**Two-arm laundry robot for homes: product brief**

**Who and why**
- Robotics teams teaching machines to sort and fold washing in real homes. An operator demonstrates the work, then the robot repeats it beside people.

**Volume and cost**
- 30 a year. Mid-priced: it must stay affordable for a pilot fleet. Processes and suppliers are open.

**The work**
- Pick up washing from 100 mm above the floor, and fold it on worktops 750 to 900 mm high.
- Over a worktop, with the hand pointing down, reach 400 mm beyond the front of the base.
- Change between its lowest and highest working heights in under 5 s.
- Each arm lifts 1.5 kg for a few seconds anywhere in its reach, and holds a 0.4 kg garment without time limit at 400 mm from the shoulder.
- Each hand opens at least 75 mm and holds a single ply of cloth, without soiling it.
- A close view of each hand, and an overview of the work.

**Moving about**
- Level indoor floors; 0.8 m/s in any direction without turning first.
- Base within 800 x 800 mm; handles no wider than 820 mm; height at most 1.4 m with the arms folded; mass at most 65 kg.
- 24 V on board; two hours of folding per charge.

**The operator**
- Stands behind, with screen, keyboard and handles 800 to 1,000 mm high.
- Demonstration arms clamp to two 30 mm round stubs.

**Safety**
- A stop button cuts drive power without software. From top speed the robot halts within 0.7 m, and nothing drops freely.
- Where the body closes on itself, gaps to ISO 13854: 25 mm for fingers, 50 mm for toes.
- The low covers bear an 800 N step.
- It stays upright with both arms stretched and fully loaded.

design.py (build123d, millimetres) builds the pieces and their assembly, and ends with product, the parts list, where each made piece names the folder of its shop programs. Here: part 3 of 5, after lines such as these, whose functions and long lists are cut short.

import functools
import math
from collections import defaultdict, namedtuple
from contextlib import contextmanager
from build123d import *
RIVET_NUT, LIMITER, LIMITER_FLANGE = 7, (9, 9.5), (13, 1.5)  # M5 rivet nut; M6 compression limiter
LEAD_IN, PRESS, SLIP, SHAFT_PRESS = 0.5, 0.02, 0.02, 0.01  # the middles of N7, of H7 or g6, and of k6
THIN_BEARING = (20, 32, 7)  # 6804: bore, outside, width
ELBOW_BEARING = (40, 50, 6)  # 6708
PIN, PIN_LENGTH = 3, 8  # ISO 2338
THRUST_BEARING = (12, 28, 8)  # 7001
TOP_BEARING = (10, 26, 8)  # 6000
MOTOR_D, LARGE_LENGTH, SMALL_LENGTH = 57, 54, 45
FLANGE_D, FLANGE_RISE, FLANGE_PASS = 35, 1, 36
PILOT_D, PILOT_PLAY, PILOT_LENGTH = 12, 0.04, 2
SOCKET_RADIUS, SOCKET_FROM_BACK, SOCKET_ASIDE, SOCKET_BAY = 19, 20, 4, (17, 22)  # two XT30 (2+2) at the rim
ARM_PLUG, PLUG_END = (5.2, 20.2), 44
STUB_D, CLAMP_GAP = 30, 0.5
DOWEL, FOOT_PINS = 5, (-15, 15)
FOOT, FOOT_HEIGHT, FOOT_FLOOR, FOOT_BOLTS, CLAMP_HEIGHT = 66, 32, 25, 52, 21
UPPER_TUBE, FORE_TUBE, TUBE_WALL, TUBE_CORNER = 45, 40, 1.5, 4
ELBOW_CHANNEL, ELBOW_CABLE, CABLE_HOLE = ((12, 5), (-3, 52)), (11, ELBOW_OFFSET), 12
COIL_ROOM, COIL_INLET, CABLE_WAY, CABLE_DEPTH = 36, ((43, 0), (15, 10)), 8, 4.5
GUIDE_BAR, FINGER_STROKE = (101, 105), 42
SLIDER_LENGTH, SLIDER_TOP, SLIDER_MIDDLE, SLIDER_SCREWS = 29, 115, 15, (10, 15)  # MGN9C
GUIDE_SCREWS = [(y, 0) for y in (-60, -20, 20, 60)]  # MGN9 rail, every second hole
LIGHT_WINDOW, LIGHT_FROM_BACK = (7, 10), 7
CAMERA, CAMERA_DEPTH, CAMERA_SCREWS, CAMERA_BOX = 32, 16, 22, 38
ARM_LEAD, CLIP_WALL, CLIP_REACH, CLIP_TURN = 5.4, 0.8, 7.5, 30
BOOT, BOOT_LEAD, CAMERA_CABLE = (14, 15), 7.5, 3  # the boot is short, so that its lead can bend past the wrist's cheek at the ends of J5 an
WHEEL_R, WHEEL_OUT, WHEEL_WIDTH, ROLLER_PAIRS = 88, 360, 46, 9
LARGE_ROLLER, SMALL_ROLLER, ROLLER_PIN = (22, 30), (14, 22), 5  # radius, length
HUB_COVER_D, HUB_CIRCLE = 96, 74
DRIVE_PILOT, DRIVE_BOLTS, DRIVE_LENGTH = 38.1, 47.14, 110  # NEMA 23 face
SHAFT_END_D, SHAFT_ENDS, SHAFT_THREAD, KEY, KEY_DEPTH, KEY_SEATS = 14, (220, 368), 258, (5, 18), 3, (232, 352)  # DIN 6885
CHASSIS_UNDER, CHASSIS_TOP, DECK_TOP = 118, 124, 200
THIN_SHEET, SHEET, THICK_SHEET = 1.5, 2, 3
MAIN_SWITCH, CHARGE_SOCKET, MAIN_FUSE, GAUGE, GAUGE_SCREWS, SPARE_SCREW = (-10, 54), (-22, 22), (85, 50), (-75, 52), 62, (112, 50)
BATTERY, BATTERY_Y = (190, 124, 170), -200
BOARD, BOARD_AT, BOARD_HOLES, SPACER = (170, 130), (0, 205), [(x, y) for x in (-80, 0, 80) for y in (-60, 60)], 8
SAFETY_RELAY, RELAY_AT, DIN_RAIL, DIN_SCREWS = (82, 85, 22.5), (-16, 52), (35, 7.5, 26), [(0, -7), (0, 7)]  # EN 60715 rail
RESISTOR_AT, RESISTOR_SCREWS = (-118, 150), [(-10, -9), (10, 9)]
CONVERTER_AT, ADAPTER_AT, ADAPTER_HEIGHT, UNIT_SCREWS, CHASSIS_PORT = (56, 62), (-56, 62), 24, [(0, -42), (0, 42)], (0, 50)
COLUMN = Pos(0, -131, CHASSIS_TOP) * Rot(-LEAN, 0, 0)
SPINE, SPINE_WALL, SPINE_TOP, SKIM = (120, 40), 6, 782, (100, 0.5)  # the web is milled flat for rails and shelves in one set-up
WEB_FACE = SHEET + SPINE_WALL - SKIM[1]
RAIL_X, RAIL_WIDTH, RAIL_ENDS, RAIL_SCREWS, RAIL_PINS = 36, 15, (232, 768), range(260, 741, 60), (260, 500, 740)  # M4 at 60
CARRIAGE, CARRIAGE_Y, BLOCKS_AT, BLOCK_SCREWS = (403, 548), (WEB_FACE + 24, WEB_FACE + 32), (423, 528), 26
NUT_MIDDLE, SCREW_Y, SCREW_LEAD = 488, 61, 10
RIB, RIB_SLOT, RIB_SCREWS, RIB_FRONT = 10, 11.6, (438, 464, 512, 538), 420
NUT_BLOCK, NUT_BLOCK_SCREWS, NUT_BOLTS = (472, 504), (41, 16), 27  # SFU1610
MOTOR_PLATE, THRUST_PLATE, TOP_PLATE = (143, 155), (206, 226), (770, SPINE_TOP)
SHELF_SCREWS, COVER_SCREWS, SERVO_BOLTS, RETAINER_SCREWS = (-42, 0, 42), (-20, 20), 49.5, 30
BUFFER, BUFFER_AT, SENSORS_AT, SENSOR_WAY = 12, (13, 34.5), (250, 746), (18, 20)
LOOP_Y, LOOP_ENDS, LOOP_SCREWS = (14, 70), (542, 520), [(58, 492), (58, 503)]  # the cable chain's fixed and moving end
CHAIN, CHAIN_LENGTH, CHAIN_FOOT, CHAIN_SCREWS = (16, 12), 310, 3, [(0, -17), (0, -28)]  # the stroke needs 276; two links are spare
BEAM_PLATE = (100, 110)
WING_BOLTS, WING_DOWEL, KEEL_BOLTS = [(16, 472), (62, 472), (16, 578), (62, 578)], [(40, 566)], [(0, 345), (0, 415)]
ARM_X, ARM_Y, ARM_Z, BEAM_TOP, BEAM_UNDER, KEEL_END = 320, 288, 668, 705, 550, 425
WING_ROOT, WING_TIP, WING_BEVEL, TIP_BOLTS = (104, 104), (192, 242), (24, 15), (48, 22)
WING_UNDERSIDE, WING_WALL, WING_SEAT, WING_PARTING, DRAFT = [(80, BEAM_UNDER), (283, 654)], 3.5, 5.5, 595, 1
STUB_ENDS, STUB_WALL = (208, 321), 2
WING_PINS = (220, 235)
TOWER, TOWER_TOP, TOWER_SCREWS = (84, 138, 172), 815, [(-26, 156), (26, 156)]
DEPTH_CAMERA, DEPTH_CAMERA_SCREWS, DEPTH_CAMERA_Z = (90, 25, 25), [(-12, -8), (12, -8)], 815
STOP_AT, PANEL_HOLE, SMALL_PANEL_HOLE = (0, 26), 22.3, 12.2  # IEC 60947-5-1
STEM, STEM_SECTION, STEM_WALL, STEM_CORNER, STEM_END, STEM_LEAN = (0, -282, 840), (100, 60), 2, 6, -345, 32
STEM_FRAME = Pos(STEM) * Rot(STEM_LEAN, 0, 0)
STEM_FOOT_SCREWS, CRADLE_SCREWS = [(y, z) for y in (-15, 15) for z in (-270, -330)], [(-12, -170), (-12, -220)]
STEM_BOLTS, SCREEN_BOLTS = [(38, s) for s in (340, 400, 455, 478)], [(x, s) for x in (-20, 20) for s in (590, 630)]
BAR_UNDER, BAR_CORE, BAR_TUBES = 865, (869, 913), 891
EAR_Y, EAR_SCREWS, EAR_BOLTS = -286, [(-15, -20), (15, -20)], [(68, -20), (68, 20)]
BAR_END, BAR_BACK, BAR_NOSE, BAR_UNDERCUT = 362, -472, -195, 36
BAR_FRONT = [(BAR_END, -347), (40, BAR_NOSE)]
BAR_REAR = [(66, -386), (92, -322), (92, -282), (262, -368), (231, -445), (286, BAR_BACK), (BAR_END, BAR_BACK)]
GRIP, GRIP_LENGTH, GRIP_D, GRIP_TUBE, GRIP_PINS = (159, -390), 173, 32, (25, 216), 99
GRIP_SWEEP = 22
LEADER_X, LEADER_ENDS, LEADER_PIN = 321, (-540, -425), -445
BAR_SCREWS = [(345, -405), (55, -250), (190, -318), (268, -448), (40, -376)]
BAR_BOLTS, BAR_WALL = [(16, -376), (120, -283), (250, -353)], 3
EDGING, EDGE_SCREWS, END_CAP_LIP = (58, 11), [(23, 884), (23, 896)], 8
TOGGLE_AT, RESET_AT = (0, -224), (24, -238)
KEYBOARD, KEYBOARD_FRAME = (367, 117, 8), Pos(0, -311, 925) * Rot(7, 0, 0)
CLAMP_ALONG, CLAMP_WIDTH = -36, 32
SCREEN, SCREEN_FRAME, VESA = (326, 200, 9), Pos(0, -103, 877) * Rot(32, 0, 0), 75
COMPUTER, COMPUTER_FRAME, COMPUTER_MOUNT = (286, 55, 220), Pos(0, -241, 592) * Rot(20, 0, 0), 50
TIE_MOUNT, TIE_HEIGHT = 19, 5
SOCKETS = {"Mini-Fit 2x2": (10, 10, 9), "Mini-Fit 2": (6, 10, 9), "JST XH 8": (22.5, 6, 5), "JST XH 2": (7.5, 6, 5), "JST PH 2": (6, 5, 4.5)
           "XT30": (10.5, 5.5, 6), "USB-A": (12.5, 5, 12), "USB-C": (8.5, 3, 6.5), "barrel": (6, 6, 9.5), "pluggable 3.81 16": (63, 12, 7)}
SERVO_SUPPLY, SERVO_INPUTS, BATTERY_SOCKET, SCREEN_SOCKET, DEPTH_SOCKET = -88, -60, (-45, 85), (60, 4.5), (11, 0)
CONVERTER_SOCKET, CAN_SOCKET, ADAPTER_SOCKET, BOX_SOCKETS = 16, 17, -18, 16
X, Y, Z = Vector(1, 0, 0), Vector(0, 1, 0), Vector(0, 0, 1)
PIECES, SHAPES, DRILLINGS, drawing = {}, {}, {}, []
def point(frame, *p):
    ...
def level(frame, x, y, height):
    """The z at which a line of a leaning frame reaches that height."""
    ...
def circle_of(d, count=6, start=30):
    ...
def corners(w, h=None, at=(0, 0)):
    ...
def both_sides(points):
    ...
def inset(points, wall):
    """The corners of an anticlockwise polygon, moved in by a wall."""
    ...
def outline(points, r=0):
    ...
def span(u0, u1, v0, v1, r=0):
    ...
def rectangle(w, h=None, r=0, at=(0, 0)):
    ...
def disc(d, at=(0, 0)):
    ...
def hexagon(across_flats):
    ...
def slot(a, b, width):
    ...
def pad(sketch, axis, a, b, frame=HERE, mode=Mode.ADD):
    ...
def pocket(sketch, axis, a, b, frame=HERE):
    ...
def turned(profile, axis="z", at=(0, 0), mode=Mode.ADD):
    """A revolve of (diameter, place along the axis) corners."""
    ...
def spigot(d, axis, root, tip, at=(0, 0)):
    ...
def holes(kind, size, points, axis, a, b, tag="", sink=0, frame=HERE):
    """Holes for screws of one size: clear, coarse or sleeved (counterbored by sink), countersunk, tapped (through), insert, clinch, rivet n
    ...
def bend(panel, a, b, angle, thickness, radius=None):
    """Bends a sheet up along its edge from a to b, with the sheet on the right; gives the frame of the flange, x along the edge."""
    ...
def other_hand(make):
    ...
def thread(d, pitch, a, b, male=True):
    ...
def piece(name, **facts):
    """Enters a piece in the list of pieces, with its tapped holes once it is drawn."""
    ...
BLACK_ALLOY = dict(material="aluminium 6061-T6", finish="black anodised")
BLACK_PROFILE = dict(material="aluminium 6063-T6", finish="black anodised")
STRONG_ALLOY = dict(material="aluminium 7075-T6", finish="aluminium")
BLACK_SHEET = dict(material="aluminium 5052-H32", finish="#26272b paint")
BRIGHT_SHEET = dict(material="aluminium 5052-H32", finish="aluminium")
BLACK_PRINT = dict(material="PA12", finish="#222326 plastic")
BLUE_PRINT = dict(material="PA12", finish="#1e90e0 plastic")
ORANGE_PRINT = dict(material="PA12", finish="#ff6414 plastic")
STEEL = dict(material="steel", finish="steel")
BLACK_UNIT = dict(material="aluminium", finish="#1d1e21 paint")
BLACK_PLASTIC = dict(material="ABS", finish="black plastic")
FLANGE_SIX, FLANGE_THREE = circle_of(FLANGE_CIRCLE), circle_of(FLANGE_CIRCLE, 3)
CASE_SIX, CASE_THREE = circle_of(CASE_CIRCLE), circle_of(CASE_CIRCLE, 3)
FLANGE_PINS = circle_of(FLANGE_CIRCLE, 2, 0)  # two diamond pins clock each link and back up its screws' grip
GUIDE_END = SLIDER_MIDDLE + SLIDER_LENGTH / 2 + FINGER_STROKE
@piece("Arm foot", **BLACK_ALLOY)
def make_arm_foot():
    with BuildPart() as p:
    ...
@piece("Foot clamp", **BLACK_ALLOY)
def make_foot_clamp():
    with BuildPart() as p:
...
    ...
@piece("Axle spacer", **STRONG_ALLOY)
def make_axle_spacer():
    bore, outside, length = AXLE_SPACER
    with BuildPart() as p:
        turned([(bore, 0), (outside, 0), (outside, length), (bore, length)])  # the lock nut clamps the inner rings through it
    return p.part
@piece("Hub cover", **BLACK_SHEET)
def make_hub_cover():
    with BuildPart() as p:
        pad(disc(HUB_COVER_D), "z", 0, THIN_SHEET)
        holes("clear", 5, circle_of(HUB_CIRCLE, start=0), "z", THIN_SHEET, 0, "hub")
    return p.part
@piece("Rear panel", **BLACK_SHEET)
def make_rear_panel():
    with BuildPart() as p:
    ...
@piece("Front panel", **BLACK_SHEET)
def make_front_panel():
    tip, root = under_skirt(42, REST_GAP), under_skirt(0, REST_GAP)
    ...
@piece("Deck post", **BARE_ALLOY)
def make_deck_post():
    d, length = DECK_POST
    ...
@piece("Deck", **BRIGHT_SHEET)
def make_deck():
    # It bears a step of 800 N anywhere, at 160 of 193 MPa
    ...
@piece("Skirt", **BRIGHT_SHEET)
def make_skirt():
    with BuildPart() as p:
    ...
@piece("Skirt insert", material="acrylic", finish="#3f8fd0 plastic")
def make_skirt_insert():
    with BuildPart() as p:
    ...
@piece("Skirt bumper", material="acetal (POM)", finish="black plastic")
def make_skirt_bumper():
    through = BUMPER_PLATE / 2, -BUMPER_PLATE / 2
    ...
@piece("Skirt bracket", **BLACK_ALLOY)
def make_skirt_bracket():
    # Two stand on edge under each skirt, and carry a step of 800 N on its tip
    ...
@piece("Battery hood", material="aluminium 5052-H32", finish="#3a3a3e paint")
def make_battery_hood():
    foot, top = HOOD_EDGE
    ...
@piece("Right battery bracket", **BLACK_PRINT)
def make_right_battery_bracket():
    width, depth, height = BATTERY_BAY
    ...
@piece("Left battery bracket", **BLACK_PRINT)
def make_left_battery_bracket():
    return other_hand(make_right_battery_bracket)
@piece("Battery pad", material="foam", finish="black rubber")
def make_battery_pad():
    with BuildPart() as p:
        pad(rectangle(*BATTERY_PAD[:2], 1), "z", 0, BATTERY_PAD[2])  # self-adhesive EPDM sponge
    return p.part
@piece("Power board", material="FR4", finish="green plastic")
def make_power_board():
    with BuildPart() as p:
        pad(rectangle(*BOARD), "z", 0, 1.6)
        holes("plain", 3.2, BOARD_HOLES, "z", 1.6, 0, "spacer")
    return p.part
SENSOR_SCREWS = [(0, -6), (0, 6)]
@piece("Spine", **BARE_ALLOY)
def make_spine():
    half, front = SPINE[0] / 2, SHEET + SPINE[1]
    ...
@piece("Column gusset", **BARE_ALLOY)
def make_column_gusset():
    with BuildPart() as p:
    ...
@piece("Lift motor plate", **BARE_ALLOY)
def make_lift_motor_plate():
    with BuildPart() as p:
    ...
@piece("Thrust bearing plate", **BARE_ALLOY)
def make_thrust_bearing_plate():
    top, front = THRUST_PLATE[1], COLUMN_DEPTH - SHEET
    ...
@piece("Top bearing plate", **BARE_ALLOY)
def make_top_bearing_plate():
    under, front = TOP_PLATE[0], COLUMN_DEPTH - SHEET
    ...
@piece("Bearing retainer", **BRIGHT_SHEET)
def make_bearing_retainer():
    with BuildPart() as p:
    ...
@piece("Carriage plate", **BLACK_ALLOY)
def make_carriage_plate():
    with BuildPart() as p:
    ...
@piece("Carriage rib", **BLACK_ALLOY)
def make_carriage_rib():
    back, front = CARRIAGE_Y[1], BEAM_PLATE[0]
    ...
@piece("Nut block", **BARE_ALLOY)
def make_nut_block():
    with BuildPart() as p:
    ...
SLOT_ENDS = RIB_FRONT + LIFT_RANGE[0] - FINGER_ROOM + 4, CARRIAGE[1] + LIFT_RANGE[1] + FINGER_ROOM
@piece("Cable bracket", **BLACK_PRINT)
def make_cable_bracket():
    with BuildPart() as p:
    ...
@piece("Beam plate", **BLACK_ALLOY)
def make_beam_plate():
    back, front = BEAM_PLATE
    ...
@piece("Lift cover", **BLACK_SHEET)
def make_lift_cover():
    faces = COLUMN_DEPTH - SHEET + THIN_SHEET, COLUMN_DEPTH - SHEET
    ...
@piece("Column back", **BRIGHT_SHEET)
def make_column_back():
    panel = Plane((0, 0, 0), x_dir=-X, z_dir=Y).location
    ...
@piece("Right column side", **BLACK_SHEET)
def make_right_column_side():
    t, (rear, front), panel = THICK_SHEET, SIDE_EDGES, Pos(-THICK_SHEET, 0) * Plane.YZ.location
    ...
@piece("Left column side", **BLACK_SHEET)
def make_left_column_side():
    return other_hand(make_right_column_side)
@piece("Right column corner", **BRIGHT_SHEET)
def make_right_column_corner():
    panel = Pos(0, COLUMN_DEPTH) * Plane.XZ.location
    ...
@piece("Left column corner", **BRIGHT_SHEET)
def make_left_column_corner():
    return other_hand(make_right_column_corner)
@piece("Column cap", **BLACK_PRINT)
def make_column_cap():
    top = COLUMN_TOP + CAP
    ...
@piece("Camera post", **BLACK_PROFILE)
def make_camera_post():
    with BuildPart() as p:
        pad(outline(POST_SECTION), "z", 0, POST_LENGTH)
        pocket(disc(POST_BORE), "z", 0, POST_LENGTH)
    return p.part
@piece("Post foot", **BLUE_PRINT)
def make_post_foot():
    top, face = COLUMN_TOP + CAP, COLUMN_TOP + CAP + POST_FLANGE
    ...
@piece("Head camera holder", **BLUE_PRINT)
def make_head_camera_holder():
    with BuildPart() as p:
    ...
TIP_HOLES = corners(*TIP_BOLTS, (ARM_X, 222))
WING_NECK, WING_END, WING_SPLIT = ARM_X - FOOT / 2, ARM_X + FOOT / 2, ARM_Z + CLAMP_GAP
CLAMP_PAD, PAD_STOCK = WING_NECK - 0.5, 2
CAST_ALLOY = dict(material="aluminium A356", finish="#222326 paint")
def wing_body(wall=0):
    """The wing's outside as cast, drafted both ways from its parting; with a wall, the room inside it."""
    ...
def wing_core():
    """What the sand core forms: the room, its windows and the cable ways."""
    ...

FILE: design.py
@piece("Right wing", **CAST_ALLOY)
def make_right_wing():
    back, seats = BEAM_PLATE[1], BEAM_PLATE[1] + WING_SEAT
    outside, core = wing_body(), wing_core()
    with BuildPart() as p:
        add(outside)
        add(core, mode=Mode.SUBTRACT)
        pad(span(0.2, 400, back, 400), "z", 400, 700, COLUMN, Mode.INTERSECT)
        pocket(span(CLAMP_PAD, WING_END + 1, 0, 300), "z", BEAM_UNDER, WING_SPLIT)
        pocket(disc(STUB_D, (ARM_X, ARM_Z)), "y", 200, WING_TIP[1] + 10)
        holes("plain", 20, [(RAIL_X, NUT_MIDDLE)], "y", back, seats + 2, frame=COLUMN)
        holes("flat-bottomed", 12, WING_BOLTS, "y", back + 120, seats, frame=COLUMN)
        holes("clear", 6, WING_BOLTS, "y", seats, back, "plate", frame=COLUMN)
        holes("reamed", DOWEL + SLIP, WING_DOWEL, "y", back, seats + 2, frame=COLUMN)
        holes("tapped through", 5, TIP_HOLES, "z", WING_SPLIT, WING_SPLIT + STUB_D / 2 + WING_WALL)
        holes("tapped through", 4, TOWER_SCREWS[1:], "z", BEAM_TOP, BEAM_TOP - 8)
    return p.part


@piece("Left wing", **CAST_ALLOY)
def make_left_wing():
    return other_hand(make_right_wing)

@piece("Wing clamp", **BLACK_ALLOY)
def make_wing_clamp():
    with BuildPart() as p:
        pad(span(-FOOT / 2, FOOT / 2, *WING_TIP, 2), "z", -CLAMP_HEIGHT, -CLAMP_GAP)
        pocket(disc(STUB_D), "y", *WING_TIP)
        holes("clear", 5, [(x - ARM_X, y) for x, y in TIP_HOLES], "z", -CLAMP_HEIGHT, -CLAMP_GAP, "wing", sink=5)
        holes("reamed", DOWEL - PRESS, [(0, y) for y in WING_PINS], "z", -CLAMP_HEIGHT, -CLAMP_GAP)
    return p.part


@piece("Arm stub", material="stainless steel 304", finish="stainless steel")
def make_arm_stub():
    with BuildPart() as p:
        pad(disc(STUB_D), "y", *STUB_ENDS)
        pocket(disc(STUB_D - 2 * STUB_WALL), "y", *STUB_ENDS)
        holes("plain", DOWEL + 0.1, [(0, y) for y in (*WING_PINS, *(ARM_Y + x for x in FOOT_PINS))], "z", -STUB_D / 2, STUB_WALL + 0.5 - STUB_D / 2)
    return p.part


@piece("Keel", **BLACK_PRINT)
def make_keel():
    back = BEAM_PLATE[1]
    at = lambda y, height: (y, level(COLUMN, 0, y, height))
    with BuildPart() as p:
        pad(outline([at(back, KEEL_END), (*at(168, KEEL_END), 6), at(184, BEAM_UNDER - 0.5), at(back, BEAM_UNDER - 0.5)]), "x", -40, 40)
        pocket(outline([at(back + 11, KEEL_END - 1), at(163, KEEL_END - 1), at(180, BEAM_UNDER), at(back + 11, BEAM_UNDER)]), "x", -37, 37)
        pocket(span(back + 18, 156, 345, 425, 8), "x", -40, 40)
        holes("sleeved", 6, KEEL_BOLTS, "y", back + 80, back, "plate", sink=80 - LIMITER[1])
    return p.part


@piece("Camera tower", **BLACK_PRINT)
def make_camera_tower():
    width, back, front = TOWER
    plan = both_sides([(width / 2 - 10, back), (width / 2, back + 12), (width / 2, front)])
    with BuildPart() as p:
        pad(outline(plan, 2), "z", BEAM_TOP, TOWER_TOP)
        pocket(span(-18, 18, back + 4, front - 4, 3), "z", BEAM_TOP, BEAM_TOP + 10)
        pocket(outline(inset(plan, 3)), "z", BEAM_TOP + 10, TOWER_TOP - 16)
        holes("clear", 4, TOWER_SCREWS, "z", TOWER_TOP, BEAM_TOP, "wing", sink=TOWER_TOP - BEAM_TOP - 10)
        holes("clear", 3, DEPTH_CAMERA_SCREWS, "y", back, front, "camera", sink=front - back - 5, frame=Pos(0, 0, DEPTH_CAMERA_Z))
    return p.part


@piece("Camera sleeve", **BLUE_PRINT)
def make_camera_sleeve():
    width, depth, height = DEPTH_CAMERA
    with BuildPart() as p:
        pad(rectangle(width + 8, height + 7, 7), "y", 0, depth + 3)
        fillet(p.edges().group_by(Axis.Y)[0], 2)
        pocket(rectangle(width + 0.6, height + 0.6, 5), "y", 3, depth + 3)
        pocket(rectangle(15, 10, 2, (14, 0)), "x", 0, width)
        holes("clear", 3, DEPTH_CAMERA_SCREWS, "y", 0, 3)
    return p.part


# ======== Handlebar and console ========

GRIP_FRAME = Pos(*GRIP, BAR_TUBES) * Rot(0, 0, -GRIP_SWEEP)
BAR_HOLES = [*BAR_BOLTS, (LEADER_X, LEADER_PIN)] + [tuple(point(GRIP_FRAME, x, 0))[:2] for x in (-GRIP_PINS, GRIP_PINS)]
END_CAP_SCREWS = [(BAR_END - END_CAP_LIP / 2, y) for y in (-437, -388)]
STEM_HALF = STEM_SECTION[0] / 2
STEM_PORT = rectangle(60, 44, 8, (0, -292))  # cable way


def bar_facet(side=1):
    """The slanted face behind a grip: x along it, y into the handlebar."""
    a, b = (Vector(q) for q in BAR_REAR[4:6])
    return Pos(side * (a.X + b.X) / 2, (a.Y + b.Y) / 2) * Rot(0, 0, -side * X.get_angle(b - a))


@piece("Stem", material="aluminium 6063-T6", finish="aluminium")
def make_stem():
    width, depth = STEM_SECTION
    upright = STEM_FRAME.inverse()
    with BuildPart() as p:
        pad(rectangle(width, depth, STEM_CORNER), "z", STEM_END, 80)
        pocket(rectangle(width - 2 * STEM_WALL, depth - 2 * STEM_WALL, STEM_CORNER - STEM_WALL), "z", STEM_END, 80)
        pocket(rectangle(1000), "z", BAR_UNDER, BAR_UNDER + 100, upright)
        for side in (-1, 1):
            wall = side * STEM_HALF, side * (STEM_HALF - STEM_WALL)
            holes("rivet nut", 5, STEM_FOOT_SCREWS + CRADLE_SCREWS, "x", *wall)
            holes("rivet nut", 5, EAR_SCREWS, "x", *wall, frame=upright * Pos(0, EAR_Y, BAR_UNDER))
    return p.part


@piece("Right stem gusset", **BRIGHT_SHEET)
def make_right_stem_gusset():
    t, panel, stem = THICK_SHEET, Pos(STEM_HALF, 0) * Plane.YZ.location, COLUMN.inverse() * STEM_FRAME
    low, high = (-2 * t, 330), (-2 * t, 500)
    with BuildPart() as p:
        pad(outline([low, high, *((*tuple(point(stem, 0, y, -252))[1:], 4) for y in (28, -28)), (-70, 330, 6)]), "z", 0, t, panel)
        pad(span(0, math.dist(low, high), 0, 20), "z", 0, t, bend(panel, high, low, -90, t))
        holes("clear", 5, STEM_BOLTS, "y", -t, 0, "spine")
        holes("clear", 5, STEM_FOOT_SCREWS, "x", STEM_HALF + t, STEM_HALF, "stem", frame=stem)
    return p.part


@piece("Left stem gusset", **BRIGHT_SHEET)
def make_left_stem_gusset():
    return other_hand(make_right_stem_gusset)


@piece("Stem ear", **BRIGHT_SHEET)
def make_stem_ear():
    t, half, panel = THICK_SHEET, 28, Pos(STEM_HALF, 0) * Plane.YZ.location
    with BuildPart() as p:
        pad(outline(both_sides([(half, -2 * t), (half, -30, 4)])), "z", 0, t, panel)
        pad(outline([(0, 0), (2 * half, 0), (2 * half, 22, 4), (0, 22, 4)]), "z", 0, t, bend(panel, (-half, -2 * t), (half, -2 * t), 90, t))
        holes("clear", 5, EAR_SCREWS, "x", STEM_HALF + t, STEM_HALF, "stem")
        holes("clear", 5, EAR_BOLTS, "z", -t, 0, "bar")
    return p.part


@piece("Handlebar top", **STRONG_ALLOY)
def make_handlebar_top():
    with BuildPart() as p:
        pad(outline(both_sides(BAR_REAR + BAR_FRONT), 2), "z", 0, THIN_SHEET)
        pocket([disc(SMALL_PANEL_HOLE, at) for at in (TOGGLE_AT, RESET_AT)], "z", 0, THIN_SHEET)
        holes("clear", 4, both_sides(BAR_SCREWS), "z", THIN_SHEET, 0, "bar")
        holes("clear", 3, both_sides(END_CAP_SCREWS), "z", THIN_SHEET, 0)
    return p.part


@piece("Handlebar bottom", **STRONG_ALLOY)
def make_handlebar_bottom():
    t = BAR_CORE[0] - BAR_UNDER
    with BuildPart() as p:
        pad(outline(both_sides(BAR_REAR + [(x, y - BAR_UNDERCUT) for x, y in BAR_FRONT]), 2), "z", 0, t)
        pocket([STEM_PORT, *(span(side * 272, side * 346, -428, -396, 8) for side in (-1, 1))], "z", 0, t)
        holes("tapped through", 4, both_sides(BAR_HOLES), "z", t, 0)
        holes("clinch", 5, both_sides(EAR_BOLTS), "z", 0, t, frame=Pos(0, EAR_Y))
    return p.part


@piece("Right handlebar core", **BLACK_PRINT)
def make_right_handlebar_core():
    under, top = BAR_CORE
    plan = lambda back: [(0, BAR_REAR[0][1]), *BAR_REAR, *((x, y - back) for x, y in BAR_FRONT), (0, BAR_NOSE - back)]
    hollow = lambda back: outline([(x if x > 2 * BAR_WALL else -1, y) for x, y in inset(plan(back), BAR_WALL)])
    with BuildPart() as room:
        loft([Pos(0, 0, under) * hollow(BAR_UNDERCUT + 1), Pos(0, 0, top) * hollow(1)], ruled=True)
        pocket(rectangle(1200), "z", under, under + 2)
        pocket([disc(13, at) for at in [*BAR_BOLTS, *BAR_SCREWS]] + [disc(9, at) for at in END_CAP_SCREWS], "z", under, top)
        pocket([rectangle(32, 33, at=(side * (GRIP_PINS - 3), 0)) for side in (-1, 1)], "z", -30, 30, GRIP_FRAME)
        pocket(span(LEADER_X - 18, LEADER_X + 18, BAR_BACK, LEADER_ENDS[1] + BAR_WALL), "z", under, top)
        pocket([disc(9, at) for at in EDGE_SCREWS], "y", 0, 9, bar_facet())
    with BuildPart() as p:
        loft([Pos(0, 0, under) * outline(plan(BAR_UNDERCUT)), Pos(0, 0, top) * outline(plan(0))], ruled=True)
        add(room.part, mode=Mode.SUBTRACT)
        pocket([STEM_PORT, *(disc(10, (x, EAR_Y + y)) for x, y in EAR_BOLTS)], "z", under, under + 2)
        pocket(slot((0, 0), (0, -40), GRIP_TUBE[0] + 0.3), "x", -GRIP_TUBE[1] / 2 - 0.5, GRIP_TUBE[1] / 2 + 0.5, GRIP_FRAME)
        pocket(disc(STUB_D + 0.2, (LEADER_X, BAR_TUBES)), "y", BAR_BACK, LEADER_ENDS[1])
        holes("coarse", 4, BAR_HOLES, "z", top, under, "bottom", sink=3)
        holes("insert", 4, BAR_SCREWS, "z", top, top - 9)
        holes("insert", 3, END_CAP_SCREWS, "z", top, top - 7)
        holes("insert", 3, EDGE_SCREWS, "y", 0, 7, "facet", frame=bar_facet())
    return p.part


@piece("Left handlebar core", **BLACK_PRINT)
def make_left_handlebar_core():
    return other_hand(make_right_handlebar_core)


@piece("Right end cap", **BLACK_PRINT)
def make_right_end_cap():
    front, top = BAR_FRONT[0][1], BAR_CORE[1] + THIN_SHEET
    shape = lambda inset: outline([(BAR_BACK + inset, BAR_UNDER + inset), (front - BAR_UNDERCUT - inset / 2, BAR_UNDER + inset), (front + 4 - 2 * inset, top - inset), (BAR_BACK + inset, top - inset)], 3)
    with BuildPart() as p:
        pad(shape(-2), "x", BAR_END - END_CAP_LIP, BAR_END + 9)
        pocket(span(BAR_BACK - 5, front + 10, BAR_UNDER - 0.3, top), "x", BAR_END - END_CAP_LIP, BAR_END)
        pocket(shape(4), "x", BAR_END + 4, BAR_END + 9)
        holes("clear", 3, END_CAP_SCREWS, "z", top + 2, top, "core")
    return p.part


@piece("Left end cap", **BLACK_PRINT)
def make_left_end_cap():
    return other_hand(make_right_end_cap)


@piece("Handlebar edging", **BRIGHT_SHEET)
def make_handlebar_edging():
    with BuildPart() as p:
        pad(rectangle(*EDGING, 1), "y", -THIN_SHEET, 0)  # a strip for the plate's folded lip, as 7075 cracks in so tight a bend
    return p.part


@piece("Grip tube", **BLACK_PROFILE)
def make_grip_tube():
    d, length = GRIP_TUBE
    with BuildPart() as p:
        pad(disc(d), "x", -length / 2, length / 2)
        pocket(disc(d - 2 * TUBE_WALL), "x", -length / 2, length / 2)
        holes("clear", 4, [(-GRIP_PINS, 0), (GRIP_PINS, 0)], "z", d / 2, -d / 2)
    return p.part


@piece("Grip saddle", **BLACK_PRINT)
def make_grip_saddle():
    under = BAR_CORE[0] - BAR_TUBES
    with BuildPart() as p:
        pad(rectangle(14, GRIP_TUBE[0], 1), "z", under, -6)
        pocket(disc(GRIP_TUBE[0]), "x", -7, 7)
        holes("clear", 4, [(0, 0)], "z", under, 0)
    return p.part


@piece("Leader stub", **BLACK_PROFILE)
def make_leader_stub():
    with BuildPart() as p:
        pad(disc(STUB_D), "y", *LEADER_ENDS)
        pocket(disc(STUB_D - 2 * STUB_WALL), "y", *LEADER_ENDS)
        holes("clear", 4, [(0, LEADER_PIN)], "z", STUB_D / 2, -STUB_D / 2)
    return p.part


@piece("Leader plug", **BLACK_PRINT)
def make_leader_plug():
    with BuildPart() as p:
        spigot(STUB_D - 2 * STUB_WALL - 0.2, "y", LEADER_ENDS[1], LEADER_PIN - 10)  # the screw clamps through it
        holes("clear", 4, [(0, LEADER_PIN)], "z", STUB_D / 2, -STUB_D / 2)
    return p.part


CLAMP_FRAME = GRIP_FRAME * Pos(CLAMP_ALONG, 0)


@piece("Right keyboard clamp", **ORANGE_PRINT)
def make_right_keyboard_clamp():
    half = CLAMP_WIDTH / 2
    with BuildPart() as p:
        pad(outline([(-34, -11, 3), (-16, -21, 8), (21, -21, 14), (21, 14, 4), (48, 26, 2), (48, 46), (4, 46), (-4, 24, 6), (-16, 20, 8), (-34, 10, 3)]), "x", -half, half)
        chamfer(p.faces().filter_by(Axis.X).edges(), 1)
        pocket(rectangle(600), "z", 0, 40, CLAMP_FRAME.inverse() * KEYBOARD_FRAME)
        pocket(disc(GRIP_D), "x", -half, half)
        pocket(span(-40, 0, -1, 1), "x", -half, half)
        holes("clear", 4, [(0, -26)], "z", -20, -1, "pinch", sink=12)
        holes("insert", 4, [(0, -26)], "z", 18, 1, sink=10)
    return p.part


@piece("Left keyboard clamp", **ORANGE_PRINT)
def make_left_keyboard_clamp():
    return other_hand(make_right_keyboard_clamp)


@piece("Screen bracket", **BLACK_PRINT)
def make_screen_bracket():
    screen = COLUMN.inverse() * SCREEN_FRAME
    under = lambda y, z=-3: tuple(point(screen, 0, y, z))[1:]
    with BuildPart() as p:
        pad(span(-30, 30, 578, 700, 6), "y", -LIMITER[1], 0)
        pad(rectangle(VESA + 17, r=8), "z", -6, 0, screen)
        pad(outline([(-4, 580), (-4, 700), under(44), under(-44), (-22, 580)]), "x", -6, 6)
        pocket(outline([(-38, 660), under(14, -20), under(-22, -20)], 4), "x", -12, 12)
        holes("sleeved", 6, SCREEN_BOLTS, "y", -LIMITER[1], 0, "spine")
        holes("clear", 4, corners(VESA), "z", -6, 0, "screen", frame=screen)  # VESA 75
    return p.part


@piece("Computer cradle", **BLACK_SHEET)
def make_computer_cradle():
    half, panel = STEM_HALF - SHEET, Plane((0, 0, COMPUTER_MOUNT), x_dir=-X, z_dir=Y).location
    with BuildPart() as p:
        pad(rectangle(2 * half, 90), "z", 0, SHEET, panel)
        for side in (-1, 1):
            pad(outline([(0, 0), (90, 0), (90, 88, 8), (0, 88, 8)]), "z", 0, SHEET, bend(panel, (side * half, side * 45), (side * half, -side * 45), 90, SHEET))
        for side in (-1, 1):
            holes("clear", 5, CRADLE_SCREWS, "x", side * (STEM_HALF + SHEET), side * STEM_HALF, "stem", frame=COMPUTER_FRAME.inverse() * STEM_FRAME)
        holes("clear", 4, corners(VESA), "z", SHEET, 0, "computer", frame=panel)  # VESA 75
    return p.part


# ======== Bought units ========

LARGE_ACTUATOR = "joint actuator 57 x 55, 24 V brushless, planetary 36:1, 12 N m, 36 peak, two encoders, CAN driver"
SMALL_ACTUATOR = "joint actuator DM-J4310, 24 V brushless, planetary 10:1, 3 N m, 7 peak, two encoders, CAN driver"
WHEEL_DRIVE = "brushless gear motor 24 V 80 W, planetary 19:1, 5 N m, 12 peak, encoder, CAN driver"
LIFT_SERVO = "servo motor 24 V 200 W, 0.64 N m, absolute encoder, power-off brake 1.3 N m, CAN driver"
OMNI_WHEEL = "omni wheel 176 mm, single row, 60 kg"
BALL_SCREW = "ball screw SFU1610 with machined ends"
STOP_BUTTON = "emergency stop switch 22 mm, latching, 2 NC, 24 V 3 A"


def actuator_case(length):
    with BuildPart() as p:
        turned([(0, -length), (MOTOR_D - 1, -length), (MOTOR_D, 0.5 - length), (MOTOR_D, -0.5), (MOTOR_D - 1, 0), (FLANGE_D + 0.1, 0), (FLANGE_D + 0.1, -10), (0, -10)])
        pocket(rectangle(*SOCKET_BAY, at=(0, SOCKET_FROM_BACK - length)), "x", SOCKET_RADIUS, MOTOR_D)
        pocket([disc(2, at) for at in corners(2 * SOCKET_ASIDE, 5, (0, SOCKET_FROM_BACK - length))], "x", SOCKET_RADIUS - 5, SOCKET_RADIUS)
        for side in (-1, 1):
            pocket(disc(3, (0, LIGHT_FROM_BACK - length)), "y", side * (MOTOR_D / 2 - 1), side * MOTOR_D)
        holes("tapped", 3, CASE_SIX, "z", 0, -7)
        holes("tapped", 3, CASE_SIX, "z", -length, 7 - length)
    return p.part


def actuator_output():
    with BuildPart() as p:
        pad(disc(FLANGE_D), "z", -10, FLANGE_RISE)
        pocket(disc(PILOT_D), "z", FLANGE_RISE - PILOT_LENGTH - 0.5, FLANGE_RISE)
        holes("tapped", 3, FLANGE_SIX, "z", FLANGE_RISE, -6.5)
        holes("plain", PIN + SLIP, FLANGE_PINS, "z", FLANGE_RISE, -PIN_LENGTH / 2)
    return p.part


piece("Large actuator", bought=LARGE_ACTUATOR, grams=320, **BLACK_UNIT)(lambda: actuator_case(LARGE_LENGTH))
piece("Large actuator output", bought=LARGE_ACTUATOR, grams=50, **STEEL)(actuator_output)
piece("Small actuator", bought=SMALL_ACTUATOR, grams=255, **BLACK_UNIT)(lambda: actuator_case(SMALL_LENGTH))
piece("Small actuator output", bought=SMALL_ACTUATOR, grams=45, **STEEL)(actuator_output)


def socket(plug, axis, face, at, outward=None):
    width, height, depth = SOCKETS[plug]
    pocket(disc(width, at) if plug == "barrel" else rectangle(width, height, at=at), axis, face, face - math.copysign(depth, outward or face))


def plain(sketch, a, b, bore=0, axis="z"):
    with BuildPart() as p:
        pad(sketch, axis, a, b)
        if bore:
            pocket(disc(bore), axis, a, b)
    return p.part


def bearing(name, bought, sizes, race):
    bore, outside, width = sizes
    piece(f"{name} inner", bought=bought, **STEEL)(lambda: plain(disc(race), 0, width, bore))
    piece(f"{name} outer", bought=bought, **STEEL)(lambda: plain(disc(outside), 0, width, race + 0.2))


bearing("Thin bearing", "BEARING 6804", THIN_BEARING, 23.8)
bearing("Elbow bearing", "thin-section ball bearing 6708, shielded", ELBOW_BEARING, 44)
bearing("Thrust bearing", "angular contact bearing 7001", THRUST_BEARING, 19)
bearing("Top bearing", "BEARING 6000", TOP_BEARING, 15.1)
piece("Pinion washer", bought="washer ISO 7093 M3", **STEEL)(lambda: plain(disc(9), 0, 0.8, 3.2))
piece("Wheel washer", bought="washer DIN 440 M5", **STEEL)(lambda: plain(disc(18), 0, 2, 5.5))
piece("Shaft key", bought="parallel key DIN 6885 A 5x5x18", **STEEL)(lambda: plain(rectangle(*KEY, KEY[0] / 2), SHAFT_END_D / 2 - KEY_DEPTH, SHAFT_END_D / 2 + 2, axis="y"))
piece("Lift buffer", bought="rubber buffer 12 x 12, self-adhesive", material="rubber", finish="black rubber")(lambda: plain(disc(BUFFER), 0, BUFFER))
piece("Cable grip", bought="slit rubber cable grip 8 x 4.5", material="rubber", finish="black rubber")(lambda: plain(rectangle(CABLE_DEPTH, CABLE_WAY), -3, 3, 3.7))
piece("Board spacer", bought="nylon spacer 6 x 3.2 x 8", material="PA6", finish="white plastic")(lambda: plain(disc(6), 0, SPACER, 3.2))
piece("Screw lock nut", bought="self-locking nut M12x1", threads=[thread(12, 1, 0, 8, False)], **STEEL)(lambda: plain(hexagon(16), 0, 8, 12))
piece("Large panel nut", bought="panel nut M22x1", threads=[thread(22, 1, 0, 4, False)], **BLACK_PLASTIC)(lambda: plain(hexagon(26), 0, 4, 22))
piece("Small panel nut", bought="panel nut M12x1", threads=[thread(12, 1, 0, 3, False)], **STEEL)(lambda: plain(hexagon(14), 0, 3, 12))


def ring(profile):
    with BuildPart() as p:
        turned(profile)
    return p.part


def grommet(hole, wall, bore):
    return ring([(bore, -1.5), (hole + 4, -1.5, 0.7), (hole + 4, 0), (hole, 0), (hole, wall), (hole + 4, wall), (hole + 4, wall + 1.5, 0.7), (bore, wall + 1.5)])


piece("Arm grommet", bought="rubber grommet 12 x 1.5", material="rubber", finish="black rubber")(lambda: grommet(CABLE_HOLE, TUBE_WALL, 10))
piece("Stub bush", bought="ribbed nylon edge bush for 26 mm bore", material="PA6", finish="black plastic")(
    lambda: ring([(22, -6), (STUB_D - 2 * STUB_WALL, -6), (STUB_D - 2 * STUB_WALL, 0), (STUB_D - 1, 0), (STUB_D - 1, 1.5), (22, 1.5, 1)]))
piece("Chassis grommet", bought="rubber grommet 32 x 6", material="rubber", finish="black rubber")(lambda: grommet(32, CHASSIS_TOP - CHASSIS_UNDER, 27))
piece("Camera boot", bought="slit rubber strain relief 14 x 15 for 3 mm cable", material="rubber", finish="black rubber")(
    lambda: ring([(10, 0), (BOOT[0], 0), (BOOT[0], -7), (7, -BOOT[1]), (CAMERA_CABLE, -BOOT[1]), (CAMERA_CABLE, -9), (10, -6)]))


@piece("Cable bush", bought="slit rubber cable bush 20 x 10 with sleeve", material="rubber", finish="black rubber")
def make_cable_bush():
    back, front = BEAM_PLATE
    with BuildPart() as p:
        turned([(5.5, back - 13), (RIB - 1, back - 13), (RIB - 1, back), (20, back), (20, front), (5.5, front)], "y")  # its sleeve leads the feed through the cover's slot
    return p.part


ENERGY_CHAIN = f"energy chain 16 x 12, R28, {CHAIN_LENGTH} long, with strain-relieving end links"
CHAIN_X, CHAIN_R = (SPINE[0] + CHAIN[0]) / 2 + CHAIN_FOOT, (LOOP_Y[1] - LOOP_Y[0]) / 2
CHAIN_TOP = (CHAIN_LENGTH - math.pi * CHAIN_R + sum(LOOP_ENDS)) / 2


@piece("Energy chain", bought=ENERGY_CHAIN, grams=34, flexible=True, material="PA6", finish="black plastic")
def make_energy_chain():
    (width, height), middle = CHAIN, sum(LOOP_Y) / 2
    bow = lambda off: slot((middle, 0), (middle, CHAIN_TOP), 2 * CHAIN_R + off)
    with BuildPart() as p:
        pad(bow(height) - bow(-height), "x", 0.5 - width / 2, width / 2 - 0.5)
        pocket(bow(height - 3) - bow(3 - height), "x", 2 - width / 2, width / 2 - 2)
        pocket([span(y - CHAIN_R, y + CHAIN_R, -50, s) for y, s in zip(LOOP_Y, LOOP_ENDS)], "x", -width, width)
    return p.part


@piece("Chain end", bought=ENERGY_CHAIN, grams=5, material="PA6", finish="black plastic")
def make_chain_end():
    width, height = CHAIN
    with BuildPart() as p:
        pad(span(0, CHAIN_FOOT, -height / 2, height / 2), "z", -34, 0)
        pad(span(0, CHAIN_FOOT + width, -height / 2, height / 2), "z", -10, 0)
        pocket(disc(5.5, (CHAIN_FOOT + width / 2, 0)), "z", -10, 0)
        holes("countersunk", 3, CHAIN_SCREWS, "x", CHAIN_FOOT, 0, "foot")
    return p.part


@piece("Slot brush", bought="pair of self-adhesive nylon brush strips for a 12 mm slot", grams=18, material="felt", finish="black plastic")
def make_slot_brush():
    ends = SLOT_ENDS[0], TOP_PLATE[0] - 1
    with BuildPart() as p:
        pad(span(-9.5, 9.5, *ends), "y", -4.5, 0)
        pocket(span(-6, 6, *ends), "y", -2.5, 0)
        pocket(outline(both_sides([(0, RIB_FRONT - 15), (RIB / 2, RIB_FRONT), (RIB / 2, CARRIAGE[1]), (0, CARRIAGE[1] + 15)])), "y", -4.5, 0)  # the rib parts the bristles
    return p.part


@piece("Grip", bought="ribbed rubber grip for 25 mm tube", material="rubber", finish="black rubber")
def make_grip():
    half = GRIP_LENGTH / 2
    ribs = [q for z in range(-8, 72, 10) for q in ((GRIP_D, z - 1), (GRIP_D - 1.6, z), (GRIP_D, z + 1))]
    return ring([(GRIP_TUBE[0], -half), (GRIP_D, -half), *ribs, (GRIP_D, half), (GRIP_TUBE[0], half)])


@piece("Arm plug", bought="XT30 (2+2) plug with grip shell", grams=3, material="PA6", finish="yellow plastic")
def make_arm_plug():
    with BuildPart() as p:
        pad(rectangle(*ARM_PLUG, 1.5), "x", SOCKET_RADIUS, PLUG_END)
        pad([disc(2, (0, z)) for z in (-2.5, 2.5)], "x", SOCKET_RADIUS - 4.5, SOCKET_RADIUS)
    return p.part


@piece("Axle lock nut", bought="self-locking shaft nut GUK M20x1", threads=[thread(20, 1, -9.6, 0, False)], **STEEL)
def make_axle_lock_nut():
    with BuildPart() as p:
        turned([(20, -9.6), (27, -9.6), (27, -6), (32, -6), (32, -2), (23.6, -0.5), (23.6, 0), (20, 0)])
        pocket([Rot(0, 0, 90 * k) * span(14, 17, -2, 2) for k in range(4)], "z", -6, 0)
    return p.part


@piece("Tie mount", bought="cable tie mount 19 x 19, self-adhesive", material="PA6", finish="black plastic")
def make_tie_mount():
    with BuildPart() as p:
        pad(rectangle(TIE_MOUNT), "z", 0, 1.5)
        pad(rectangle(8), "z", 1.5, TIE_HEIGHT)
        pocket(span(-2.2, 2.2, 1.5, 3.5), "y", -5, 5)
    return p.part


CLIP_EYE = (CLIP_REACH, ARM_LEAD / 2 + CLIP_WALL)


@piece("Lead clip", bought="nylon P-clip for 5.5 mm cable, M3", material="PA6", finish="black plastic")
def make_lead_clip():
    with BuildPart() as p:
        pad(outline([(-4, -4, 3), (4, -4, 3), (4, CLIP_REACH), (-4, CLIP_REACH)]), "z", 0, 2 * CLIP_WALL)
        pad(disc(ARM_LEAD + 2 * CLIP_WALL, CLIP_EYE), "x", -4, 4)
        pocket(disc(ARM_LEAD, CLIP_EYE), "x", -4, 4)
        holes("clear", 3, [(0, 0)], "z", 2 * CLIP_WALL, 0, "foot")
    return p.part


@piece("Slot nut", bought="T-slot nut M4, slot 6", **STEEL)
def make_slot_nut():
    with BuildPart() as p:
        pad(outline([(8.2, -5), (8.2, 5), (6.6, 5), (4.7, 3), (4.7, -3), (6.6, -5)]), "z", -5, 5)
        holes("tapped through", 4, [(0, 0)], "x", 8.2, 4.7)
    return p.part


def rail_section(width, height, play=0):
    half, groove = width / 2 + play, height * 0.68
    return outline(both_sides([(half, 0), (half, groove - 1), (half - 1, groove), (half, groove + 1), (half, height + play)]))


@piece("Finger rail", bought="miniature ball guide rail MGN9", grams=52, **STEEL)
def make_finger_rail():
    with BuildPart() as p:
        pad(rail_section(9, 6.5), "y", 0.5 - GUIDE_END, GUIDE_END - 0.5)
        holes("clear", 3, [(0, y) for y, _ in GUIDE_SCREWS], "z", 6.5, 0, "rail", sink=3.5)
    return p.part


@piece("Finger slider", bought="miniature ball guide carriage MGN9C", grams=16, **STEEL)
def make_finger_slider():
    top = SLIDER_TOP - GUIDE_BAR[1]
    with BuildPart() as p:
        pad(span(-10, 10, 2, top, 0.5), "y", -SLIDER_LENGTH / 2, SLIDER_LENGTH / 2)
        pocket(rail_section(9, 6.5, 0.03), "y", -SLIDER_LENGTH, SLIDER_LENGTH)
        holes("tapped", 3, corners(*SLIDER_SCREWS[::-1]), "z", top, top - 3)
    return p.part


@piece("Lift rail", bought="ball guide rail EGR15U", grams=660, **STEEL)
def make_lift_rail():
    with BuildPart() as p:
        pad(rail_section(RAIL_WIDTH, 12.5), "z", *RAIL_ENDS)
        holes("clear", 4, [(0, s) for s in RAIL_SCREWS], "y", 12.5, 0, "rail", sink=5.3)
    return p.part


@piece("Lift block", bought="ball guide carriage EGH15SA", grams=90, **STEEL)
def make_lift_block():
    top = CARRIAGE_Y[0] - WEB_FACE
    with BuildPart() as p:
        pad(span(-17, 17, 4.5, top, 1), "z", -20, 20)
        pocket(rail_section(RAIL_WIDTH, 12.5, 0.03), "z", -20, 20)
        holes("tapped", 4, both_sides([(BLOCK_SCREWS / 2, 0)]), "y", top, top - 6)
    return p.part


SCREW_END, SCREW_THREAD, SCREW_NUT = MOTOR_PLATE[1] + 22, THRUST_PLATE[0] - 10, THRUST_PLATE[1] - 2 * THRUST_BEARING[2] - 8


@piece("Ball screw", bought=BALL_SCREW, grams=850, threads=[thread(12, 1, SCREW_THREAD, SCREW_NUT + 9)], **STEEL)
def make_ball_screw():
    foot, head = THRUST_PLATE[1], TOP_PLATE[0]
    return ring([(0, SCREW_END), (10, SCREW_END), (10, SCREW_THREAD), (12, SCREW_THREAD), (12, foot), (16, foot), (16, head - 1), (14, head), (10, head), (10, head + 10), (0, head + 10)])


@piece("Ball nut", bought=BALL_SCREW, grams=200, **STEEL)
def make_ball_nut():
    with BuildPart() as p:
        turned([(16.1, -10), (48, -10), (48, 0), (28, 0), (28, 33), (16.1, 33)])
        pad(rectangle(50, 40), "z", -10, 33, mode=Mode.INTERSECT)
        holes("clear", 5, corners(NUT_BOLTS), "z", -10, 0, "flange")
    return p.part


piece("Shaft coupling", bought="clamp coupling 30 x 35, bores 14 and 10", grams=55, material="aluminium", finish="aluminium")(
    lambda: ring([(14, 0), (30, 0), (30, 12), (26, 12), (26, 23), (30, 23), (30, 35), (10, 35), (10, 17), (14, 17)]))
SERVO_LENGTH = 115


@piece("Lift motor", bought=LIFT_SERVO, grams=1250, **BLACK_UNIT)
def make_lift_motor():
    with BuildPart() as p:
        pad(rectangle(60, r=3), "z", -SERVO_LENGTH, 0)
        pocket([rectangle(11, at=at) for at in corners(52)], "z", -SERVO_LENGTH, -7)
        spigot(50, "z", 0, 3)
        pocket(disc(14.1), "z", -20, 3)
        socket("Mini-Fit 2x2", "y", 30, (0, SERVO_SUPPLY))
        for face in (-30, 30):
            socket("JST PH 2", "x", face, (0, SERVO_INPUTS))
        holes("clear", 4, corners(SERVO_BOLTS), "z", -7, 0, "flange")
    return p.part


piece("Lift motor shaft", bought=LIFT_SERVO, grams=60, **STEEL)(lambda: plain(disc(14), -20, 30))


@piece("Wheel motor", bought=WHEEL_DRIVE, grams=720, **BLACK_UNIT)
def make_wheel_motor():
    with BuildPart() as p:
        turned([(0, -DRIVE_LENGTH), (48, -DRIVE_LENGTH, 2), (48, -52), (52, -52), (52, 0), (DRIVE_PILOT, 0), (DRIVE_PILOT, 2), (0, 2)])
        pad(rectangle(57, r=4), "z", -6, 0)
        turned([(0, -30), (30.1, -30), (30.1, -20), (25.1, -20), (25.1, 2), (0, 2)], mode=Mode.SUBTRACT)
        socket("Mini-Fit 2x2", "z", -DRIVE_LENGTH, (0, 0))
        holes("clear", 4, corners(DRIVE_BOLTS), "z", -6, 0, "flange")
    return p.part


def keyed_bore(a, b):
    pocket(disc(SHAFT_END_D), "z", a, b)
    pocket(span(-KEY[0] / 2, KEY[0] / 2, 0, SHAFT_END_D / 2 + 2.3), "z", a, b)


@piece("Wheel motor output", bought=WHEEL_DRIVE, grams=80, **STEEL)
def make_wheel_motor_output():
    with BuildPart() as p:
        turned([(0, -30), (30, -30), (30, -20), (25, -20), (25, 3), (0, 3)])
        keyed_bore(-27, 3)
    return p.part


LARGE_PINS = [Rot(0, 0, 360 * k / ROLLER_PAIRS) * Pos(WHEEL_R - LARGE_ROLLER[0], 0) * Rot(90, 0, 0) for k in range(ROLLER_PAIRS)]
SMALL_PINS = [Rot(0, 0, 360 * (k + 0.5) / ROLLER_PAIRS) * Pos(WHEEL_R - SMALL_ROLLER[0], 0) * Rot(90, 0, 0) for k in range(ROLLER_PAIRS)]
ROLLER_DOWN = Rot(0, 0, -90)


@piece("Wheel hub", bought=OMNI_WHEEL, grams=430, material="aluminium", finish="#55565a paint")
def make_wheel_hub():
    half, fork = WHEEL_WIDTH / 2, SMALL_ROLLER[1] / 2 + 0.1
    with BuildPart() as carrier:
        pad(outline([(-36, 1), (-17.5, 1), (-17.5, fork + 1.6), (4, fork + 1.6), (4, fork), (-15, fork),
                     (-15, -fork), (4, -fork), (4, -fork - 1.6), (-17.5, -fork - 1.6), (-17.5, -1), (-36, -1)]), "y", -5, 5, SMALL_PINS[0])
        pad(disc(ROLLER_PIN), "z", -fork - 1, fork + 1, SMALL_PINS[0])
        pad(disc(ROLLER_PIN), "z", -11, 11, LARGE_PINS[0])
        for side in (-1, 1):
            pad(disc(7), "z", side * 6.1, side * 9, LARGE_PINS[0])
    with BuildPart() as p:
        pad(disc(86), "z", -half, half)
        add([ROLLER_DOWN * Rot(0, 0, 360 * k / ROLLER_PAIRS) * carrier.part for k in range(ROLLER_PAIRS)])
        pocket(disc(40), "z", SHAFT_ENDS[1] + 1 - WHEEL_OUT, half)
        keyed_bore(-half, half)
        holes("tapped", 5, circle_of(HUB_CIRCLE, start=0), "z", half, half - 10)
    return p.part

def roller(radius, length, ribs, hollow):
    """A ribbed barrel whose outside follows the wheel's circle."""
    d = lambda z: 2 * (math.sqrt(WHEEL_R ** 2 - z * z) - WHEEL_R + radius)
    grooves = [length * (k / ribs - 0.5) for k in range(1, ribs)]
    tread = [q for z in grooves for q in ((d(z - 0.8), z - 0.8), (d(z) - 3, z), (d(z + 0.8), z + 0.8))]
    end = [(d(length / 2), length / 2), *([(hollow, length / 2), (hollow - 6, 6), (ROLLER_PIN + 0.1, 6)] if hollow else [(ROLLER_PIN + 0.1, length / 2)])]
    return ring([*((w, -z) for w, z in reversed(end)), *tread, *end])


piece("Large roller", bought=OMNI_WHEEL, grams=30, material="TPU", finish="#47484b rubber")(lambda: roller(*LARGE_ROLLER, 4, 36))
piece("Small roller", bought=OMNI_WHEEL, grams=14, material="TPU", finish="#47484b rubber")(lambda: roller(*SMALL_ROLLER, 3, 0))


@piece("Camera", bought="USB camera module 5 V 1 W with M12 lens", grams=30, **BLACK_PLASTIC)
def make_camera():
    with BuildPart() as p:
        pad(rectangle(CAMERA, r=2), "z", 0, CAMERA_DEPTH)
        turned([(0, CAMERA_DEPTH), (14, CAMERA_DEPTH), (14, 24), (20, 25), (20, 32, 1), (12, 32), (0, 33)])
        socket("JST GH 4", "z", 0, (0, 0), -1)
        holes("tapped", 2, corners(CAMERA_SCREWS), "z", 0, 6)
    return p.part


@piece("Depth camera", bought="USB depth camera 5 V 3 W", grams=75, **BLACK_UNIT)
def make_depth_camera():
    width, depth, height = DEPTH_CAMERA
    with BuildPart() as p:
        pad(rectangle(width, height, 8), "y", 0, depth)
        pocket([disc(9, (x, 0)) for x in (-32, -17, 10, 32)], "y", depth - 0.6, depth)
        socket("USB-C", "x", width / 2, DEPTH_SOCKET)
        holes("tapped", 3, DEPTH_CAMERA_SCREWS, "y", 0, 6)
    return p.part


@piece("Battery", bought="lithium iron phosphate battery 24 V 30 Ah, 768 Wh, with 60 A management board, protection, thermistor and fused charge port", grams=7000, material="ABS", finish="#27477a plastic")
def make_battery():
    with BuildPart() as p:
        pad(rectangle(*BATTERY[:2], 5), "z", 0, BATTERY[2])
        socket("XT30", "y", -BATTERY[1] / 2, BATTERY_SOCKET)
    return p.part


def flanged_box(width, height, fins, front, rear):
    with BuildPart() as p:
        pad(rectangle(width, 70, 3), "z", 0, height)
        pad(rectangle(18, 96, 4), "z", 0, 3)
        if fins:
            pocket([rectangle(3, 70, at=(6 * k, 0)) for k in range(-fins, fins + 1)], "z", height - 6, height)
        for (plug, x), face in ((front, 35), (rear, -35)):
            socket(plug, "y", face, (x, BOX_SOCKETS))
        holes("clear", 4, UNIT_SCREWS, "z", 3, 0, "chassis")
    return p.part


piece("Converter", bought="DC-DC converter 24 V to 19 V 8 A", grams=280, material="aluminium", finish="aluminium")(
    lambda: flanged_box(56, 32, 4, *[("Mini-Fit 2", CONVERTER_SOCKET)] * 2))
piece("Bus adapter", bought="USB to CAN adapter, 3 isolated channels and a digital input, 5 V 1 W", grams=90, **BLACK_PLASTIC)(
    lambda: flanged_box(56, ADAPTER_HEIGHT, 0, ("JST XH 8", CAN_SOCKET), ("USB-C", ADAPTER_SOCKET)))


@piece("Brake resistor", bought="aluminium-housed wirewound resistor 1 ohm 25 W, with leads", grams=16, material="aluminium", finish="brass")
def make_brake_resistor():
    with BuildPart() as p:
        pad(span(-7, 7, 0, 14, 1), "y", -13.5, 13.5)
        pad([rectangle(8, 9, at=at) for at in RESISTOR_SCREWS], "z", 0, 2)
        holes("clear", 3, RESISTOR_SCREWS, "z", 2, 0, "chassis")
    return p.part


@piece("Relay rail", bought="DIN rail TS35 x 7.5, 26 long", **STEEL)
def make_relay_rail():
    width, height, length = DIN_RAIL
    with BuildPart() as p:
        pad(outline(both_sides([(13.5, 0), (13.5, height - 1), (width / 2, height - 1), (width / 2, height), (12.5, height), (12.5, 1)])), "z", -length / 2, length / 2)
        holes("clear", 3, DIN_SCREWS, "y", 1, 0, "panel")
    return p.part


@piece("Safety relay", bought="safety relay 24 V 2 W, two channels, monitored reset, three safety contacts and a signal contact that open within 20 ms, with rail clip", grams=190,
       material="PA6", finish="yellow plastic")
def make_safety_relay():
    (width, depth, height), (rail, face, _) = SAFETY_RELAY, DIN_RAIL
    with BuildPart() as p:
        pad(span(-width / 2, width / 2, face - 3, face - 3 + depth, 2), "z", -height / 2, height / 2)
        pocket(outline(both_sides([(rail / 2 - 2, 0), (rail / 2 - 2, face - 1), (rail / 2, face - 1), (rail / 2, face)])), "z", -height, height)
        socket("pluggable 3.81 16", "x", width / 2, (depth / 2, 0))
    return p.part


@piece("Limit sensor", bought="flat inductive proximity sensor 24 V, two-wire, 5 mm range on all metals", grams=15, material="PBT-GF30", finish="yellow plastic")
def make_limit_sensor():
    with BuildPart() as p:
        pad(rectangle(18, 30, 2), "y", 0, 21)
        holes("clear", 3, SENSOR_SCREWS, "y", 21, 0, "spine", sink=14)
    return p.part


def panel_part(d, length, head):
    """A part that a nut holds in a panel: its face on z = 0, its threaded body below."""
    return ring([(0, -length), (d, -length), (d, 0), *head])


for title, sold_as, d, length, look, head in (
        ("Main switch", "main switch 22 mm, 24 V 60 A", 22, 30, STEEL, [(27, 0), (27, 3, 1), (18, 3), (18, 8, 2), (0, 8)]),
        ("Main fuse", "panel fuse holder 22 mm with fuse 32 V 30 A", 22, 34, STEEL, [(25, 0), (25, 2), (18, 2), (18, 6, 1), (0, 6)]),
        ("Charge socket", "charge socket 12 mm, 30 V 5 A", 12, 16, STEEL, [(17, 0), (17, 5, 1), (9, 5), (9, -6), (0, -6)]),
        ("Enable switch", "toggle switch 12 mm, two poles, 24 V 3 A", 12, 14, STEEL, [(17, 0), (17, 3), (10, 3), (10, 9), (4, 9), (6, 28, 2), (0, 28)]),
        ("Reset button", "push button switch 12 mm, NO, 24 V 2 A", 12, 14, BLACK_PLASTIC, [(18, 0), (18, 3, 1), (12, 3), (12, 5, 1), (0, 5)]),
        ("Stop button", STOP_BUTTON, 22, 24, dict(material="PA6", finish="#f2cf1d plastic"), [(60, 0), (60, 1.5), (30, 1.5), (30, 15), (14.2, 15), (14.2, 2), (0, 2)])):
    piece(title, bought=sold_as, grams=d * 2, threads=[thread(d, 1, 0, -length)], **look)(functools.partial(panel_part, d, length, head))


@piece("Stop knob", bought=STOP_BUTTON, grams=12, material="PA6", finish="#e5301e plastic")
def make_stop_knob():
    with BuildPart() as p:
        turned([(0, 6), (14, 6), (14, 19), (40, 19), (40, 35, 3), (0, 37)])
        pocket([disc(2.5, at) for at in circle_of(41, 20)], "z", 27, 37)
    return p.part


@piece("Battery gauge", bought="battery gauge 24 V 0.2 W", grams=20, material="ABS", finish="#9aa59c plastic")
def make_battery_gauge():
    with BuildPart() as p:
        pad(rectangle(70, 17, 5), "z", 0, 2)
        pad(rectangle(50, 14, 1), "z", -14, 0)
        socket("JST XH 2", "z", -14, (0, 0))
        holes("clear", 3, both_sides([(GAUGE_SCREWS / 2, 0)]), "z", 2, 0, "panel")
    return p.part


@piece("Wireless adapter", bought="folding USB wireless adapter in its cradle, 5 V 2 W", grams=70, **BLACK_PLASTIC)
def make_wireless_adapter():
    with BuildPart() as p:
        pad(outline([(-32, 0), (32, 0), (27, 19), (12, 19), (10, 11), (-32, 9)], 1), "x", -20, 20)
        pad(outline([(14, 18), (25, 18), (-17, 96), (-27, 92)]), "x", -16, 16)
        pad(outline([(-28, 92), (46, 80), (46, 84), (-28, 98)], 1), "x", -16, 16)
        for side in (-1, 1):
            pad([disc(12, (-23, 89)), disc(12, (19, 21))], "x", side * 9, side * 17)  # hinge knuckles
    return p.part


@piece("Keyboard", bought="wireless keyboard with touchpad and its own cells", grams=400, material="ABS", finish="#b4b6b8 plastic")
def make_keyboard():
    with BuildPart() as p:
        pad(rectangle(*KEYBOARD[:2], 10), "z", 0, KEYBOARD[2])
        pocket(keyboard_keys(), "z", KEYBOARD[2] - 2, KEYBOARD[2])
        pocket(rectangle(KEYBOARD[0] - 10, KEYBOARD[1] - 6, 6), "z", 3, KEYBOARD[2] - 2)
    return p.part


def keyboard_keys():
    key = lambda x, y, w=16, h=15: outline([(x + i * (w / 2 - a), y + j * (h / 2 - b)) for i, j, a, b in
                                            ((1, -1, 3, 0), (1, -1, 0, 3), (1, 1, 0, 3), (1, 1, 3, 0), (-1, 1, 3, 0), (-1, 1, 0, 3), (-1, -1, 0, 3), (-1, -1, 3, 0))])
    letters = [key(-167 + 19 * k + shift, y) for y, shift, count in ((46, 0, 14), (28, 2, 14), (10, 9, 13), (-8, 13, 13), (-26, 3, 14)) for k in range(count)]
    bottom = [key(-167 + 19 * k, -44) for k in (0, 1, 2, 9, 10, 11, 12, 13)] + [key(-62, -44, 110)]
    return letters + bottom + [key(x, y) for x in (112, 138, 164) for y in (28, 46)] + [key(138, -18, 72, 68)]


@piece("Keyboard keys", bought=PIECES["Keyboard"]["bought"], grams=100, material="ABS", finish="#2b2c2f plastic")
def make_keyboard_keys():
    with BuildPart() as p:
        pad(rectangle(KEYBOARD[0] - 10, KEYBOARD[1] - 6, 6), "z", 3, KEYBOARD[2] - 2)
        pad(keyboard_keys(), "z", KEYBOARD[2] - 2, KEYBOARD[2] + 2)
    return p.part


@piece("Screen", bought="portable monitor 14 inch, USB-C, 5 V 7 W", grams=450, material="aluminium", finish="#3c3e42 paint")
def make_screen():
    with BuildPart() as p:
        pad(rectangle(*SCREEN[:2], 4), "z", 0, SCREEN[2])
        pocket(rectangle(SCREEN[0] - 12, SCREEN[1] - 14), "z", SCREEN[2] - 1, SCREEN[2])
        socket("USB-C", "x", SCREEN[0] / 2, SCREEN_SOCKET)
        holes("tapped through", 4, corners(VESA), "z", 0, SCREEN[2] - 1)
    return p.part


piece("Screen panel", bought=PIECES["Screen"]["bought"], grams=150, material="acrylic", finish="#8fa6c8 plastic")(
    lambda: plain(rectangle(SCREEN[0] - 12, SCREEN[1] - 14), SCREEN[2] - 1, SCREEN[2]))
